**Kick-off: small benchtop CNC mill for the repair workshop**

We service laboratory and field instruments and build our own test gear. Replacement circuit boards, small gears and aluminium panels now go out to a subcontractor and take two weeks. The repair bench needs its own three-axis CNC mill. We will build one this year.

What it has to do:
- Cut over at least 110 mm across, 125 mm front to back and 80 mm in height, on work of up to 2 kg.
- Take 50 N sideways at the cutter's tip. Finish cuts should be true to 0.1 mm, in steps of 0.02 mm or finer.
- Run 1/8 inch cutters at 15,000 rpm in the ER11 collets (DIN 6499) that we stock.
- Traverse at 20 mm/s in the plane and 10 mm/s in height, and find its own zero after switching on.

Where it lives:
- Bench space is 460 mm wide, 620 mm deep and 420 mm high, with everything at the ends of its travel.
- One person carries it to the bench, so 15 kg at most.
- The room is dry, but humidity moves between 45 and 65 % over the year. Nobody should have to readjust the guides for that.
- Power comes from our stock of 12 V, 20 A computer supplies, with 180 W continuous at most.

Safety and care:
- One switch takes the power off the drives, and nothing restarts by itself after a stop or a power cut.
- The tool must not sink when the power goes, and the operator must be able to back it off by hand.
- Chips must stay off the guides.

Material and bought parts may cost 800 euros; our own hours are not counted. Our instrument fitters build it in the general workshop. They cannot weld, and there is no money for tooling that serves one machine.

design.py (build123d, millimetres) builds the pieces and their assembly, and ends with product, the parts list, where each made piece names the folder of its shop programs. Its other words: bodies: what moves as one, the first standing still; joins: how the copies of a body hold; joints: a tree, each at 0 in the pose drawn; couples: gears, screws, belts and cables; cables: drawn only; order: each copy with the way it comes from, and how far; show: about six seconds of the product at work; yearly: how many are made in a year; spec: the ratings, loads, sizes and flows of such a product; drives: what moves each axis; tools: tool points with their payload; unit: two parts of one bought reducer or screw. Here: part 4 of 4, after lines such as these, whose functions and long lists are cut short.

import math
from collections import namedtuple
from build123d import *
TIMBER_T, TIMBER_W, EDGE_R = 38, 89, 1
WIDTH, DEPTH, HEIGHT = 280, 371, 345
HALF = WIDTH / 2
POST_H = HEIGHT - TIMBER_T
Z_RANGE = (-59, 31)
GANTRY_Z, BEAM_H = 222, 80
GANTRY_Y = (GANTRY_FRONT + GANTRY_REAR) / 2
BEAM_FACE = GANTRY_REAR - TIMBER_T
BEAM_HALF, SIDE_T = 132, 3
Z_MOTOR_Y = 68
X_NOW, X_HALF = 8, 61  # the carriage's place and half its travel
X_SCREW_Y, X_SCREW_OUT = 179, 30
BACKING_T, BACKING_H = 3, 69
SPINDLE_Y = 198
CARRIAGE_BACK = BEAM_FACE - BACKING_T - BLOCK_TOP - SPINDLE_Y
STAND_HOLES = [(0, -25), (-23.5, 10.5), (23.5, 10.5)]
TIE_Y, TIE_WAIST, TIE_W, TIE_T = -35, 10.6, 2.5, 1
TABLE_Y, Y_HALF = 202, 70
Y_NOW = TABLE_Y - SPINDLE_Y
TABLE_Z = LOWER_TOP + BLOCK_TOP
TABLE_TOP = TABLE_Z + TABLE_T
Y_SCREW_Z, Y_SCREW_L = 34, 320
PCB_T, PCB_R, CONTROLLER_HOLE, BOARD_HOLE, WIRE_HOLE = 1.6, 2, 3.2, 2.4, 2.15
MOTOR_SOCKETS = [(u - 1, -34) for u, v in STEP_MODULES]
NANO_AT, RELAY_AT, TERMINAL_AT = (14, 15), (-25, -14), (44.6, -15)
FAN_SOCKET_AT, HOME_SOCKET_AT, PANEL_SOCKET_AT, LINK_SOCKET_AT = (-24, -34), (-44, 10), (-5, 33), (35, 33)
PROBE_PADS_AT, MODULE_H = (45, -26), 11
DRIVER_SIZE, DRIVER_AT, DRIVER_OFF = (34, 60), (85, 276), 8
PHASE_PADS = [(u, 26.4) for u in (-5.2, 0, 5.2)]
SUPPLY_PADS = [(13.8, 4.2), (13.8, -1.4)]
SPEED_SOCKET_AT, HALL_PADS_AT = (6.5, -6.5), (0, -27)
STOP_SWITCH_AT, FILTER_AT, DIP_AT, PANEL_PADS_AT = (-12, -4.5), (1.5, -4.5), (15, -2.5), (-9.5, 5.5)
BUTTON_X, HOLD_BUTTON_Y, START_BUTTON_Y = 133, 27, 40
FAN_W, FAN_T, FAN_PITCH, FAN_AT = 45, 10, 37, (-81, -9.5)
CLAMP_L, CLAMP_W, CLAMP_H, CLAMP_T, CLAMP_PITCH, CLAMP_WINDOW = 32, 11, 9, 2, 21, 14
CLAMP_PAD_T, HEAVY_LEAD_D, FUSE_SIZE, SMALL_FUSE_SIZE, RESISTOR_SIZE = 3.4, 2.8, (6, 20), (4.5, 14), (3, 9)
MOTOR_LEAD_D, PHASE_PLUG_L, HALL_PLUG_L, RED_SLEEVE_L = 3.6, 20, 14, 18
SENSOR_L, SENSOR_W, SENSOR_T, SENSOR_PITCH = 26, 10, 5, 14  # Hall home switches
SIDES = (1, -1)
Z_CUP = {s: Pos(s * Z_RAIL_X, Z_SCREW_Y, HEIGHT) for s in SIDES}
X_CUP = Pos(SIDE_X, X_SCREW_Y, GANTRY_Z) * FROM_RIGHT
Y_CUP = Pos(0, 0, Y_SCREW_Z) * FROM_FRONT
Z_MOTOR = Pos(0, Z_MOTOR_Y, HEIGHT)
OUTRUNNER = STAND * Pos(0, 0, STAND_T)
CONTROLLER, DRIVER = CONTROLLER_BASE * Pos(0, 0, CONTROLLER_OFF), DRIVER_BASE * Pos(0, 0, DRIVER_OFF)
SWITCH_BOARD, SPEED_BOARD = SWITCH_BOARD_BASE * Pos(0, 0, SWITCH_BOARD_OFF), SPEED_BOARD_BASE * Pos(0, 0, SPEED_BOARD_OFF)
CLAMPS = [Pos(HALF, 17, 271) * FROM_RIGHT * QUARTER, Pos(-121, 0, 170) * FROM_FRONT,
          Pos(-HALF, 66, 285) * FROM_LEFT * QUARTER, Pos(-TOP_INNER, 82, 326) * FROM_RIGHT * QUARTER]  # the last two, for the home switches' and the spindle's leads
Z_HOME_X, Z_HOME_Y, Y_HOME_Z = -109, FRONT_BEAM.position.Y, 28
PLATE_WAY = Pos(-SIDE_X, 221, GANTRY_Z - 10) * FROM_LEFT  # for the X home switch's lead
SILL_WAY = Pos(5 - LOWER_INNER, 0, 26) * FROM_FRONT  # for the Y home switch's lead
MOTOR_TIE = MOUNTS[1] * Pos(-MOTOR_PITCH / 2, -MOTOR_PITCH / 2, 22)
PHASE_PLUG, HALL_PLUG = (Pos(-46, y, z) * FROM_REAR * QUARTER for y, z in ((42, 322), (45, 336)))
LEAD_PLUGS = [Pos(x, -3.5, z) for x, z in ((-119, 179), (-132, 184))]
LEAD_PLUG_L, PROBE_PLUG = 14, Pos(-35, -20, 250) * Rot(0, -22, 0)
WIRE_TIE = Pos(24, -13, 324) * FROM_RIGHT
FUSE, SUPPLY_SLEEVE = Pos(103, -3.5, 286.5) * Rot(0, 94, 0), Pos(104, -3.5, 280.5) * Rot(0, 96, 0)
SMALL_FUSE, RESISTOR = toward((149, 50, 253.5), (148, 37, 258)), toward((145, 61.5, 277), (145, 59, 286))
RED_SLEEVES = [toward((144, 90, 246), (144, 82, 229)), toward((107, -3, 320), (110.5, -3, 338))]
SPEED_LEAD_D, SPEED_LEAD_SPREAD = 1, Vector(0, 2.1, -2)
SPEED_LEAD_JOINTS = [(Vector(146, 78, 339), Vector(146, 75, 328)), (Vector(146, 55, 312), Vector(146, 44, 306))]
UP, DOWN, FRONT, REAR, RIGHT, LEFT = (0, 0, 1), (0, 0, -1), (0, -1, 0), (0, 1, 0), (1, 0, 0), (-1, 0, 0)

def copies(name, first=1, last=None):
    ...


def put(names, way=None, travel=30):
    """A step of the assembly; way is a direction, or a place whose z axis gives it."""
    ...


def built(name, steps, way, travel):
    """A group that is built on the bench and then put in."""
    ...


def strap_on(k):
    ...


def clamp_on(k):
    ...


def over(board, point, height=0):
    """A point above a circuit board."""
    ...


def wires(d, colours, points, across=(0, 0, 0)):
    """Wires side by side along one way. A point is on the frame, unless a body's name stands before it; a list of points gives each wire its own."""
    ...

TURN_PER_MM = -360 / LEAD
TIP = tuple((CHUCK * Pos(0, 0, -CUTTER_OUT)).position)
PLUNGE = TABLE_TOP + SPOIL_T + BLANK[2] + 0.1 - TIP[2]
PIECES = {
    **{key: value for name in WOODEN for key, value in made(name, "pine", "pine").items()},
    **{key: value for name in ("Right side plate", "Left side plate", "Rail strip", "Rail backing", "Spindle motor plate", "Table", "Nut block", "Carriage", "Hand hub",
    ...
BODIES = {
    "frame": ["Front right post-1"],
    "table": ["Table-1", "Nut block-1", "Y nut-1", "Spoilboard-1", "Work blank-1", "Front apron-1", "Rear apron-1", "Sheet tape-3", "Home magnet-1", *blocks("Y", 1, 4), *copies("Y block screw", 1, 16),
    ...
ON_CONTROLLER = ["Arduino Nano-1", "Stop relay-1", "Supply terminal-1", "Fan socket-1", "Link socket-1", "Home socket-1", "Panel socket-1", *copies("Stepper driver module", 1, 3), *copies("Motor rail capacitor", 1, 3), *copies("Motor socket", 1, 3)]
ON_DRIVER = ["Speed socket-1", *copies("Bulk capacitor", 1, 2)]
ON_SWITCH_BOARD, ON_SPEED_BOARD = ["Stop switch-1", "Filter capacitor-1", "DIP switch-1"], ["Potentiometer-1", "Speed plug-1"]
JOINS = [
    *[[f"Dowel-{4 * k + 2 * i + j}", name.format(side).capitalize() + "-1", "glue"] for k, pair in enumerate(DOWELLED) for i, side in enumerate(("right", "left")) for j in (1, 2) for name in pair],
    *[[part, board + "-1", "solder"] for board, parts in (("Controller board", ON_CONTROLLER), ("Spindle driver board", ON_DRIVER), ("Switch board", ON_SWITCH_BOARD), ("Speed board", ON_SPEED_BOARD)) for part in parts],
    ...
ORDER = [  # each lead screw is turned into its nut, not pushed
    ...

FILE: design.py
    put(copies("Board spacer", 1, 4), FRONT), *built("controller", [put("Controller board-1"), put([*ON_CONTROLLER, "USB socket-1"], FRONT), put(copies("Heat sink", 1, 3), FRONT)], FRONT, 30), put(copies("Controller screw", 1, 4), FRONT),
    put("Fan-1", UP), put(copies("Fan screw", 1, 2), UP),
    put(copies("Upper driver spacer", 1, 2) + copies("Lower driver spacer", 1, 2), FRONT), *built("spindle driver", [put("Spindle driver board-1"), put(ON_DRIVER, FRONT)], FRONT, 30), put(copies("Driver screw", 1, 4), FRONT),
    put(copies("Low spacer", 1, 2) + copies("Board spacer", 5, 6), UP), *built("switch board", [put("Switch board-1"), put(ON_SWITCH_BOARD, UP)], UP, 30),
    *built("speed board", [put("Speed board-1"), put([*ON_SPEED_BOARD, "Speed knob-1"], UP)], UP, 30), put(copies("Small board screw", 1, 4), UP), put(["Hold button-1", "Start button-1"], UP),
    put(copies("Long tape", 1, 2) + copies("Short tape", 1, 3) + copies("Tape scrap", 1, 6) + ["Wide tape-1"], RIGHT), put("Supply splice-1", RIGHT), put([*copies("Power plug", 1, 2), "Spindle power plug-1", "Probe plug-1"], DOWN),
    put([*copies("Motor lead plug", 1, 2), "Red sleeve-2"], FRONT), put(["Spindle fuse-1", "Supply sleeve-1"], RIGHT, 45),  # plugs, fuses and sleeves come in on their leads
    put([*copies("Lead sleeve", 1, 6), "Red sleeve-1", "Controller fuse-1", "Bleed resistor-1"], RIGHT),
    {"put": ["Lead tie-1", "Motor lead tie-1", "Twist tie-1"], "in_place": "tied"},
    *clamp_on(1), *clamp_on(2), *clamp_on(3),
    put("Spoilboard-1", UP, 20), put("Work blank-1", UP, 20), *strap_on(1), *strap_on(2), put("End mill-1", DOWN, 25),
    put("Front apron-1", UP, 10), put("Rear apron-1", UP, 10), put("Sheet tape-3", UP, 10), put("Chip curtain-1", FRONT, 330), put(copies("Sheet tape", 1, 2), RIGHT, 10),
    put("Right chip curtain-1", FRONT, 330), put(copies("Sheet tape", 4, 5), LEFT, 10),
]

# Supply: 12 V 20 A from a computer power unit that stands apart; it ends at the two white plugs and the black one, which meet in the splice.
#   12 V, 15 A: splice > orange lead with its 15 A fuse, and black lead > spindle driver board, which limits at 14.7 A > three phase leads and their plug > spindle motor;
#     its Hall sensors return on the four-core grey lead and its plug. A thermistor beside the driver's MOSFETs takes that limit down from 60 C, to nothing at 85 C
#   12 V, 3 A: splice > 7 A fuse > black pair > controller's terminal > 5 A fuse > the stop relay's contact, and by a 0.5 A fuse the fan (red and black pair), the Arduino Nano and the relay's coil.
#   12 V behind the relay: three A4988 modules at 1.5 A > Y stepper (white, then blue), X stepper (white, then a four-core black lead), Z stepper (blue);
#     and by another 0.5 A fuse the spindle driver's gate supply, on the link (red; yellow is the run signal; both return by the supply's 0 V).
#   The stop switch on the switch board lies in the relay's coil circuit: open, it takes the power off the steppers and the spindle's gates. The screws lock themselves, so there is no brake.
#     The relay holds itself only while its own output is live: after a stop or a power cut, only the start button draws it in again. The dead rail also pulls the Nano's abort input, which ends the program.
#   5 V, 0.1 A from the Nano: three Hall home switches on three cores each, their supply spliced at the plug; they trip about 3 mm before the ends of the ranges (front, top and left).
#     Hold and start buttons and the DIP switch go to the Nano's inputs by the yellow wires, and return by the black ones. Each line of the DIP switch has a 1 k resistor in series
#   3.3 V, 0.1 A on the spindle driver: its processor, the Hall sensors, and the speed knob by the three-colour lead.
#   The resistor in the yellow loop on the right post bleeds the supply's capacitors. The blue loop, and the white and the red wire beside the knob's lead, are spares with insulated ends.
PLUG_TOP, XH_PITCH = 9.8, 2.5
RIGHT_CLAMP, LEFT_CLAMP, HOME_CLAMP, SPINDLE_CLAMP = (clamp.position for clamp in CLAMPS)


def pins(board, point, ways, numbers, height=0, step=(XH_PITCH, 0)):
    """Points above those pins of a socket or a row of pads."""
    return [over(board, [centre + pitch * (number - (ways + 1) / 2) for centre, pitch in zip(point, step)], height) for number in numbers]


def from_socket(point, ways, numbers, step=(XH_PITCH, 0)):
    return [pins(CONTROLLER, point, ways, numbers, PLUG_TOP + out, step) for out in (0, 2)]


def from_motor_socket(k):
    return from_socket(MOTOR_SOCKETS[k], 4, (1, 2, 3, 4))


def from_home_socket(*numbers):
    return from_socket(HOME_SOCKET_AT, 5, numbers, (0, XH_PITCH))


def into_speed_socket(*numbers):
    return [pins(DRIVER, SPEED_SOCKET_AT, 5, numbers, height, (0, 1.25)) for height in (9.5, 7.5)]


def panel_pads(*numbers):
    return [pins(SWITCH_BOARD, PANEL_PADS_AT, 5, numbers, height, (2.54, 0)) for height in (2.5, 0)]


def round_corner(z, rise):
    """Through the right clamp and round the corner."""
    return [(HALF + 1.7, RIGHT_CLAMP.Y + 8, z), (HALF + 1.7, RIGHT_CLAMP.Y - 8, z), (HALF + 0.5, -2, z + rise / 3), (HALF - 9, -4.5, z + rise)]


def down_left_post(x):
    """Through the left clamp."""
    return [(LEFT_CLAMP.X + x, -1.8, LEFT_CLAMP.Z + k * (CLAMP_W / 2 + 1)) for k in SIDES]


def along_clamp(clamp, x, z):
    """Rearward through the home switches' or the spindle's clamp."""
    return [(clamp.X + x, clamp.Y + k * (CLAMP_W / 2 + 2), clamp.Z + z) for k in (-1, 1)]


def to_spindle(z, lane):
    """Through the clamp beside the Z motor, in a slack loop of 200 over the front beam, and through the tie on the motor plate."""
    loop = [(x, y, SPINDLE_CLAMP.Z + z - drop) for x, y, drop in ((-46, 104, 1), (-34, 118, 4), (4, 122, 11), (46, 123, 15), (60, 134, 15), (46, 144, 16))]
    on_plate = [(lane, TIE_Y - 7), (lane, TIE_Y + 2), (lane + math.copysign(4, lane), STAND_HOLES[0][1])]
    return [*along_clamp(SPINDLE_CLAMP, 1.7, z), *loop, ("carriage", X_NOW + 8 + lane, 147, loop[-1][2] - 6), *[("carriage", X_NOW + u, SPINDLE_Y + v, PLATE_TOP + HEAVY_LEAD_D / 2) for u, v in on_plate],
            ("carriage", X_NOW + on_plate[2][0], SPINDLE_Y - 16, PLATE_TOP + 3)]


def under_pillar(aside, down, *lengths):
    """Through the tie on the X motor's mount."""
    return [("gantry", *point) for point in along(MOTOR_TIE * Pos(-aside, -down), *lengths)]


def along(place, *heights):
    """Points on a place's z axis."""
    return [tuple((place * Pos(0, 0, z)).position) for z in heights]


PLATE_TOP = OUTRUNNER.position.Z
YELLOW, ORANGE = "#e0c820", "#e8581c"
CABLES = [
    *wires(1.5, ["white"] * 4, [*from_motor_socket(0), (-97, -23, 261), (-101, -15, 240), (-115, -5, 208), *along(LEAD_PLUGS[0], LEAD_PLUG_L + 2, LEAD_PLUG_L - 4)], RIGHT),
    *wires(1.4, ["#3a6fd0"] * 4, [*along(LEAD_PLUGS[0], 4, 0.5), *down_left_post(3.9), (-118, -3, 150), (-120, -3, 90), (-116, -7, 50), (-80, -22, 40), (-36, -48, 50), (-33, -85, 54), (-39, -99, 41), (-36, -100.5, 34.5), (-30.2, -100.5, Y_SCREW_Z)], (0.9, 0.45, 0.5)),
    *wires(1.4, ["white", "#e8c8c0"] * 2, [*from_motor_socket(1), (-78, -23, 261), (-82, -15, 240), (-112, -11, 218), (-129, -5, 208), *along(LEAD_PLUGS[1], LEAD_PLUG_L + 2, LEAD_PLUG_L - 4)], RIGHT),
    *wires(MOTOR_LEAD_D, ["black"], [*along(LEAD_PLUGS[1], 4, -1), *down_left_post(-1), (-125, -6, 90), (-134, -8, 56), (-150, 8, 42), (-175, 80, 50), ("gantry", -146, 190, 140), ("gantry", -142, 202, 180), *under_pillar(0, 6.6, -5, 5),
                                     ("gantry", -176, 206, 188), ("gantry", -215, 222, 194), ("gantry", -235.5, 228, 208), ("gantry", -235.5, 220, 221), ("gantry", -235.5, X_SCREW_Y + 30.2, GANTRY_Z)]),
    *wires(1.6, ["#2c50b4"] * 2, [*[pins(CONTROLLER, PROBE_PADS_AT, 2, (1, 2), height) for height in (0, 6)], (-44, -19, 275), *along(PROBE_PLUG, 21, 15)], RIGHT),
    *wires(1.5, ["#3a6fd0"] * 4, [*from_motor_socket(2), (-54, -24, 267), (-36, -22, 274), (-29, -14, 296), (-30, -4, 318), (-33, 14, 334), (-35, 38, 333), (-36, 56, 322), (-39, 66, 303), (-36, Z_MOTOR_Y, 295.5), (-30.2, Z_MOTOR_Y, 294.5)], (0.8, -0.6, 0)),
    *[cable for k, colour in enumerate((ORANGE, "#3a5ab8", "black")) for cable in wires(HEAVY_LEAD_D, [colour], [
        over(DRIVER, PHASE_PADS[k], 1.4), (DRIVER_AT[0] + PHASE_PADS[k][0] - 1, -10, 309 + k), (68 + 2 * k, -6, 314 + 2.5 * k), (40, -3.5, 310 + 3 * k), (5, -3, 308 + 3 * k), (-24, -1, 309 + 3 * k),
        (-39, 16, 313 + 3 * k), *along(PHASE_PLUG * Pos(3.5 * (k - 1), 0), -6, 2)])],
    *[cable for k, colour in enumerate((ORANGE, "#3a5ab8", "black")) for cable in wires(HEAVY_LEAD_D, [colour], [
        *along(PHASE_PLUG * Pos(3.5 * (k - 1), 0), PHASE_PLUG_L - 2, PHASE_PLUG_L + 2), *to_spindle(HEAVY_LEAD_D * k - 5.2, HEAVY_LEAD_D * k - 3.8)])],
    *wires(1.8, ["grey"], [over(DRIVER, HALL_PADS_AT, -PCB_T), (DRIVER_AT[0], -4, 253), (78, -2.5, 272), (62, -2, 300), (40, -1.5, 306.5), (5, -0.5, 320), (-24, 2, 321), (-40, 20, 328), *along(HALL_PLUG, -6, 2)]),
    *wires(1.8, ["grey"], [*along(HALL_PLUG, HALL_PLUG_L - 2, HALL_PLUG_L + 3), *to_spindle(4, 4.2)]),
    *wires(HEAVY_LEAD_D, [ORANGE], [(145, 45, 248), (144, 39, 263), *round_corner(276, 6), *along(FUSE, FUSE_SIZE[1] + 2, FUSE_SIZE[1] - 2)]),
    *wires(HEAVY_LEAD_D, [ORANGE], [*along(FUSE, 2, -2), (98.6, -4.5, 283), over(DRIVER, SUPPLY_PADS[0], -PCB_T)]),
    *wires(HEAVY_LEAD_D, ["black"], [(145, 48, 248), (144, 39, 259), *round_corner(273, 2.5), *along(SUPPLY_SLEEVE, 15, -1), (99.5, -4.5, 277.5), over(DRIVER, SUPPLY_PADS[1], -PCB_T)]),
    *wires(2, ["#2a2024"], [(146.5, 52.5, 248), (148.5, 53.5, 251.5), *along(SMALL_FUSE, -1, 2)]),
    *wires(2, ["black", "#2a2024"], [*[[start, end] for start, end in zip([(145, 51, 247), (145, 40, 255)], along(SMALL_FUSE, SMALL_FUSE_SIZE[1] - 2, SMALL_FUSE_SIZE[1] + 1))], *round_corner(269, 1), (116, -13, 272), (98, -19, 279), (70, -18, 279), (42, -6, 283), (0, -6, 289), (-26, -10, 287),
                                     *[pins(CONTROLLER, (TERMINAL_AT[0] + out, TERMINAL_AT[1]), 2, (1, 2), 4, (0, 5)) for out in (8, 3.5)]], UP),
    *wires(2, ["#e0b818", "black"], [(154, 27, 150), (154, 27, 164), (153, 29, 175), (148, 42, 210), (145, 46, 232)], (-0.4, 0.9, 0)),
    *wires(2, ["#e0b818", "#8a6a70"], [(150, 59, 140), (150, 59, 154), (150, 58, 165), (147, 50, 210), (145, 50, 232)], (0.6, 0.8, 0)),
    *wires(2, ["#e0b818", "black", "black"], [(164, 36, 168), (164, 36, 175), (163, 39, 190), (158, 55, 222), (152, 62, 240), (147, 58, 244), (145, 53, 241)], (0.9, 0.4, 0)),
    *wires(SPEED_LEAD_D, [YELLOW, "#d8481c", "#3a2a5a"], [(121, 63, 362), (123, 72, 360), (138, 79, 353), (146, 80, 345), *[tuple(end) for joint in SPEED_LEAD_JOINTS for end in joint], (146, 24, 296), (146, 7, 287), (143, -9, 279),
                                                          (123, -14, 274), (105, -17, 272), (96, -21, 269), *into_speed_socket(3, 2, 1)], SPEED_LEAD_SPREAD),
    *wires(1.7, ["white"], [(121, 66, 360.5), (124, 74, 358), (140, 88, 351), (146, 106, 320), (146, 95, 290), (146, 90, 248), (146, 68, 248), (145, 53, 245)]),
    *wires(1.4, ["#c8381c"], [(121, 66, 359), (124, 75, 356.5), (140, 90, 349), (144, 108, 318), (144, 98, 288), *along(RED_SLEEVES[0], -5, -1, RED_SLEEVE_L, RED_SLEEVE_L + 2), (144, 66, 224), (144, 53, 236)]),
    *wires(1.3, [YELLOW], [(145, 52, 248), (145, 63, 254), (143, 63, 266), *along(RESISTOR, -3, 1)]),
    *wires(1.3, [YELLOW], [*along(RESISTOR, RESISTOR_SIZE[1] - 1, RESISTOR_SIZE[1] + 3), (145, 62, 295), (145, 70, 297), (143, 74, 286), (146, 70, 274), (146, 65, 260), (145, 51, 249)]),
    *wires(2.2, ["#2c50b4"], [(144, 52, 246), (143, 62, 252), (143, 66, 266), (143, 70, 280), (143, 72, 292), (145, 75, 286), (145, 69, 268), (146, 62, 252), (145, 52, 244)]),
    *wires(SPEED_LEAD_D, [YELLOW, "#d8481c"], [*from_socket(LINK_SOCKET_AT, 3, (1, 3)), (-48, -23, 330), (-30, -15, 319), (-24, -14, 300), (-14, -12, 288), (4, -8.5, 286), (42, -8.5, 280), (68, -20, 275), (86, -22, 272), *into_speed_socket(4, 5)], UP),
    *wires(1.3, [YELLOW, YELLOW, "black", "#d8c040", "#b8481c"], [*from_socket(PANEL_SOCKET_AT, 7, (1, 2, 3, 4, 5)), (-88, -25, 330), (-60, -27, 322), (-20, -17, 322), *along(WIRE_TIE, -4, 6), (48, -5, 325), (75, -4, 334), (100, -4, 344),
                                                                  (105, 3, 352), (102, 10, 354), (93, 13, 354), *panel_pads(1, 2, 3, 5, 4)], (0, -0.3, 0.6)),
    *wires(1.3, [YELLOW], [*from_socket(PANEL_SOCKET_AT, 7, [7]), (-104, -30, 318), (-104, -30, 290), (-76, -32, 273), (-46, -26, 272), (-14, -16, 290), (12, -13, 316), *along(WIRE_TIE, -2, 4), (50, -6, 322), (82, -3, 328), (104, -3, 326),
                           (110, -3, 343), (121, 5, 352), (125, 21, 350), (BUTTON_X - 3.5, HOLD_BUTTON_Y, HEIGHT + 2)]),
    *wires(1.3, ["#d8c040"], [*from_socket(PANEL_SOCKET_AT, 7, [6]), (-84, -30, 320), (-64, -32, 298), (-28, -26, 288), (8, -15, 289), (19, -14, 314), *along(WIRE_TIE, -1, 4), (44, -14, 330), (49, -13, 338), (36, -10, 339), (36, -5, 330), (80, -2, 324),
                              (101, -2.5, 315), *along(RED_SLEEVES[1], -2, 0, RED_SLEEVE_L, RED_SLEEVE_L + 2), (113, -2, 345), (122.5, 8, 354), (128.5, 30, 351), (BUTTON_X - 3.5, START_BUTTON_Y, HEIGHT + 2)]),
    *wires(1, ["black"], [*panel_pads(3)[::-1], (95, 19, 354), (118, 21.5, 353), (130, 21, 349), (BUTTON_X, HOLD_BUTTON_Y - 3.5, HEIGHT + 2)]),
    *wires(1, ["black"], [(BUTTON_X, HOLD_BUTTON_Y + 3.5, HEIGHT + 2), (BUTTON_X, START_BUTTON_Y - 3.5, HEIGHT + 2)]),
    *wires(1.6, ["#c8281c", "black"], [*from_socket(FAN_SOCKET_AT, 2, (1, 2)), (-116, -24, 263), (-134, -27, 266), (-147, -28, 303), (-126, -29, 338), (FAN_AT[0] - FAN_W / 2, -28, HEIGHT + 5)], (-0.8, 0, 0.6)),
    *wires(1.3, ["#d8c040", "black", "#2a2024"], [*from_home_socket(4, 2, 1), (-137, -22, 304), (-138, -12, 260), (-128, -2, 210), (-125.8, -1.5, 190), *down_left_post(-4.9), (-134, -4, 90), (-146, -8, 40), (-120, -16, 22), (-46, -19, 26),
                                                  *along(SILL_WAY, 8, 1, -TIMBER_T - 1, -TIMBER_T - 8), (-35.5, 80, Y_HOME_Z), (-35.5, SPINDLE_Y - Y_HALF - SENSOR_L, Y_HOME_Z)], (0.9, 0, 0.6)),
    *wires(1.6, ["grey"], [*from_home_socket(5), (-139, -20, 312), (-143, -6, 305), (-142, 30, 292), *along_clamp(HOME_CLAMP, -1.7, 2), (-142, 96, 294), (-142, 121, 302),
                           *[(Z_HOME_X + 1 - SENSOR_L - out, Z_HOME_Y, POST_H - SENSOR_T / 2) for out in (3, 0)]]),
    *wires(1.6, ["grey"], [*from_home_socket(3), (-140, -21, 309), (-145, -6, 300), (-143, 30, 288), *along_clamp(HOME_CLAMP, -1.7, -2), (-146, 95, 272), (-156, 120, 190), ("gantry", -172, 175, 150), ("gantry", -169, 204, 182),
                           *under_pillar(2.6, 5.3, 5, -5), ("gantry", -144, 216, 202), *[("gantry", *point) for point in along(PLATE_WAY, 3, -SIDE_T - 3)], ("gantry", -116, 222, 224), ("gantry", -103, 223, 228),
                           *[("gantry", -X_HALF - SENSOR_L - out, BEAM_FACE - BACKING_T - SENSOR_T / 2, GANTRY_Z) for out in (3, 0)]]),
]

product = {
    "name": "Benchtop three-axis CNC mill in a pine frame",
    "yearly": 1,
    "pieces": PIECES,
    "bodies": BODIES,
    "joins": JOINS,
    "joints": [
        {"name": "y", "type": "slide", "on": "frame", "moves": "table", "at": (0, TABLE_Y, TABLE_Z), "axis": REAR, "range": [-Y_HALF - Y_NOW, Y_HALF - Y_NOW]},
        {"name": "z", "type": "slide", "on": "frame", "moves": "gantry", "at": (0, GANTRY_Y, GANTRY_Z), "axis": UP, "range": list(Z_RANGE)},
        {"name": "x", "type": "slide", "on": "gantry", "moves": "carriage", "at": (X_NOW, SPINDLE_Y + CARRIAGE_BACK, GANTRY_Z), "axis": RIGHT, "range": [-X_HALF - X_NOW, X_HALF - X_NOW]},
        {"name": "spindle", "type": "hinge", "on": "carriage", "moves": "spindle", "at": (X_NOW, SPINDLE_Y, GANTRY_Z), "axis": DOWN},
        {"name": "y screw", "type": "hinge", "on": "frame", "moves": "y screw", "at": tuple(Y_CUP.position), "axis": REAR},
        {"name": "x screw", "type": "hinge", "on": "gantry", "moves": "x screw", "at": tuple(X_CUP.position), "axis": RIGHT},
        {"name": "right z screw", "type": "hinge", "on": "frame", "moves": "right z screw", "at": tuple(Z_CUP[1].position), "axis": UP},
        {"name": "left z screw", "type": "hinge", "on": "frame", "moves": "left z screw", "at": tuple(Z_CUP[-1].position), "axis": UP},
        {"name": "z motor", "type": "hinge", "on": "frame", "moves": "z motor", "at": tuple(Z_MOTOR.position), "axis": UP},
    ],
    "couples": [
        {"follows": "y screw", "drive": "y", "ratio": TURN_PER_MM, "between": ["Y lead screw-1", "Y nut-1"], "unit": True},
        {"follows": "x screw", "drive": "x", "ratio": TURN_PER_MM, "between": ["X lead screw-1", "X nut-1"], "unit": True},
        {"follows": "right z screw", "drive": "z", "ratio": TURN_PER_MM, "between": ["Z lead screw-1", "Z nut-1"], "unit": True},
        {"follows": "z motor", "drive": "right z screw", "between": ["Motor pulley-1", "Screw pulley-1"], "belt": "Belt-1"},
        {"follows": "left z screw", "drive": "z motor", "between": ["Screw pulley-2", "Motor pulley-1"], "belt": "Belt-1"},  # it lifts the gantry by its own nut, as the right screw does
    ],
    # At 1.5 A and 12 V a stepper holds 0.47 N m, and gives 0.3 up to 10 mm/s and 0.18 at 20, through a Tr8x2 screw of 33% efficiency. The spindle motor gives 6.8 mN m an ampere.
    "drives": [
        {"joint": "y", "by": ["Stepper stator-1", "Stepper rotor-1"], "rated": 300, "peak": 450, "speed": 20},
        {"joint": "z", "by": ["Stepper stator-3", "Stepper rotor-3"], "rated": 300, "peak": 450, "speed": 10},
        {"joint": "x", "by": ["Stepper stator-2", "Stepper rotor-2"], "rated": 300, "peak": 450, "speed": 20},
        {"joint": "spindle", "by": ["Spindle stator-1", "Spindle rotor-1"], "rated": 0.05, "peak": 0.1, "speed": 90000},
    ],
    "tools": [{"on": "Table-1", "at": (0, TABLE_Y, TABLE_TOP), "payload_kg": 2}, {"on": "End mill-1", "at": TIP, "payload_kg": 0.05}],
    "cables": CABLES,
    "order": ORDER,
    "show": [
        {"move": {"z": 25, "y": 55, "x": 40, "spindle": 720}, "seconds": 1},
        {"move": {"z": PLUNGE + 12, "y": 16 - Y_NOW, "x": -X_NOW - 14, "spindle": 2160}, "seconds": 1.5},
        {"move": {"z": PLUNGE, "spindle": 2880}, "seconds": 0.4},
        {"move": {"x": -X_NOW + 14, "spindle": 3960}, "seconds": 0.6, "steady": True},
        {"move": {"y": -16 - Y_NOW, "spindle": 5040}, "seconds": 0.6, "steady": True},
        {"move": {"x": -X_NOW - 14, "spindle": 6120}, "seconds": 0.6, "steady": True},
        {"move": {"y": 16 - Y_NOW, "spindle": 7200}, "seconds": 0.6, "steady": True},
        {"move": {"z": -20, "spindle": 7920}, "seconds": 0.5},
        {"move": {"z": 0, "y": -50, "x": -50, "spindle": 8280}, "seconds": 1},
    ],
    "spec": {"grams": 13000, "volts": 12, "watts": 180, "loads": [{"on": "End mill-1", "newtons": 50, "way": RIGHT, "at": TIP}]},
}
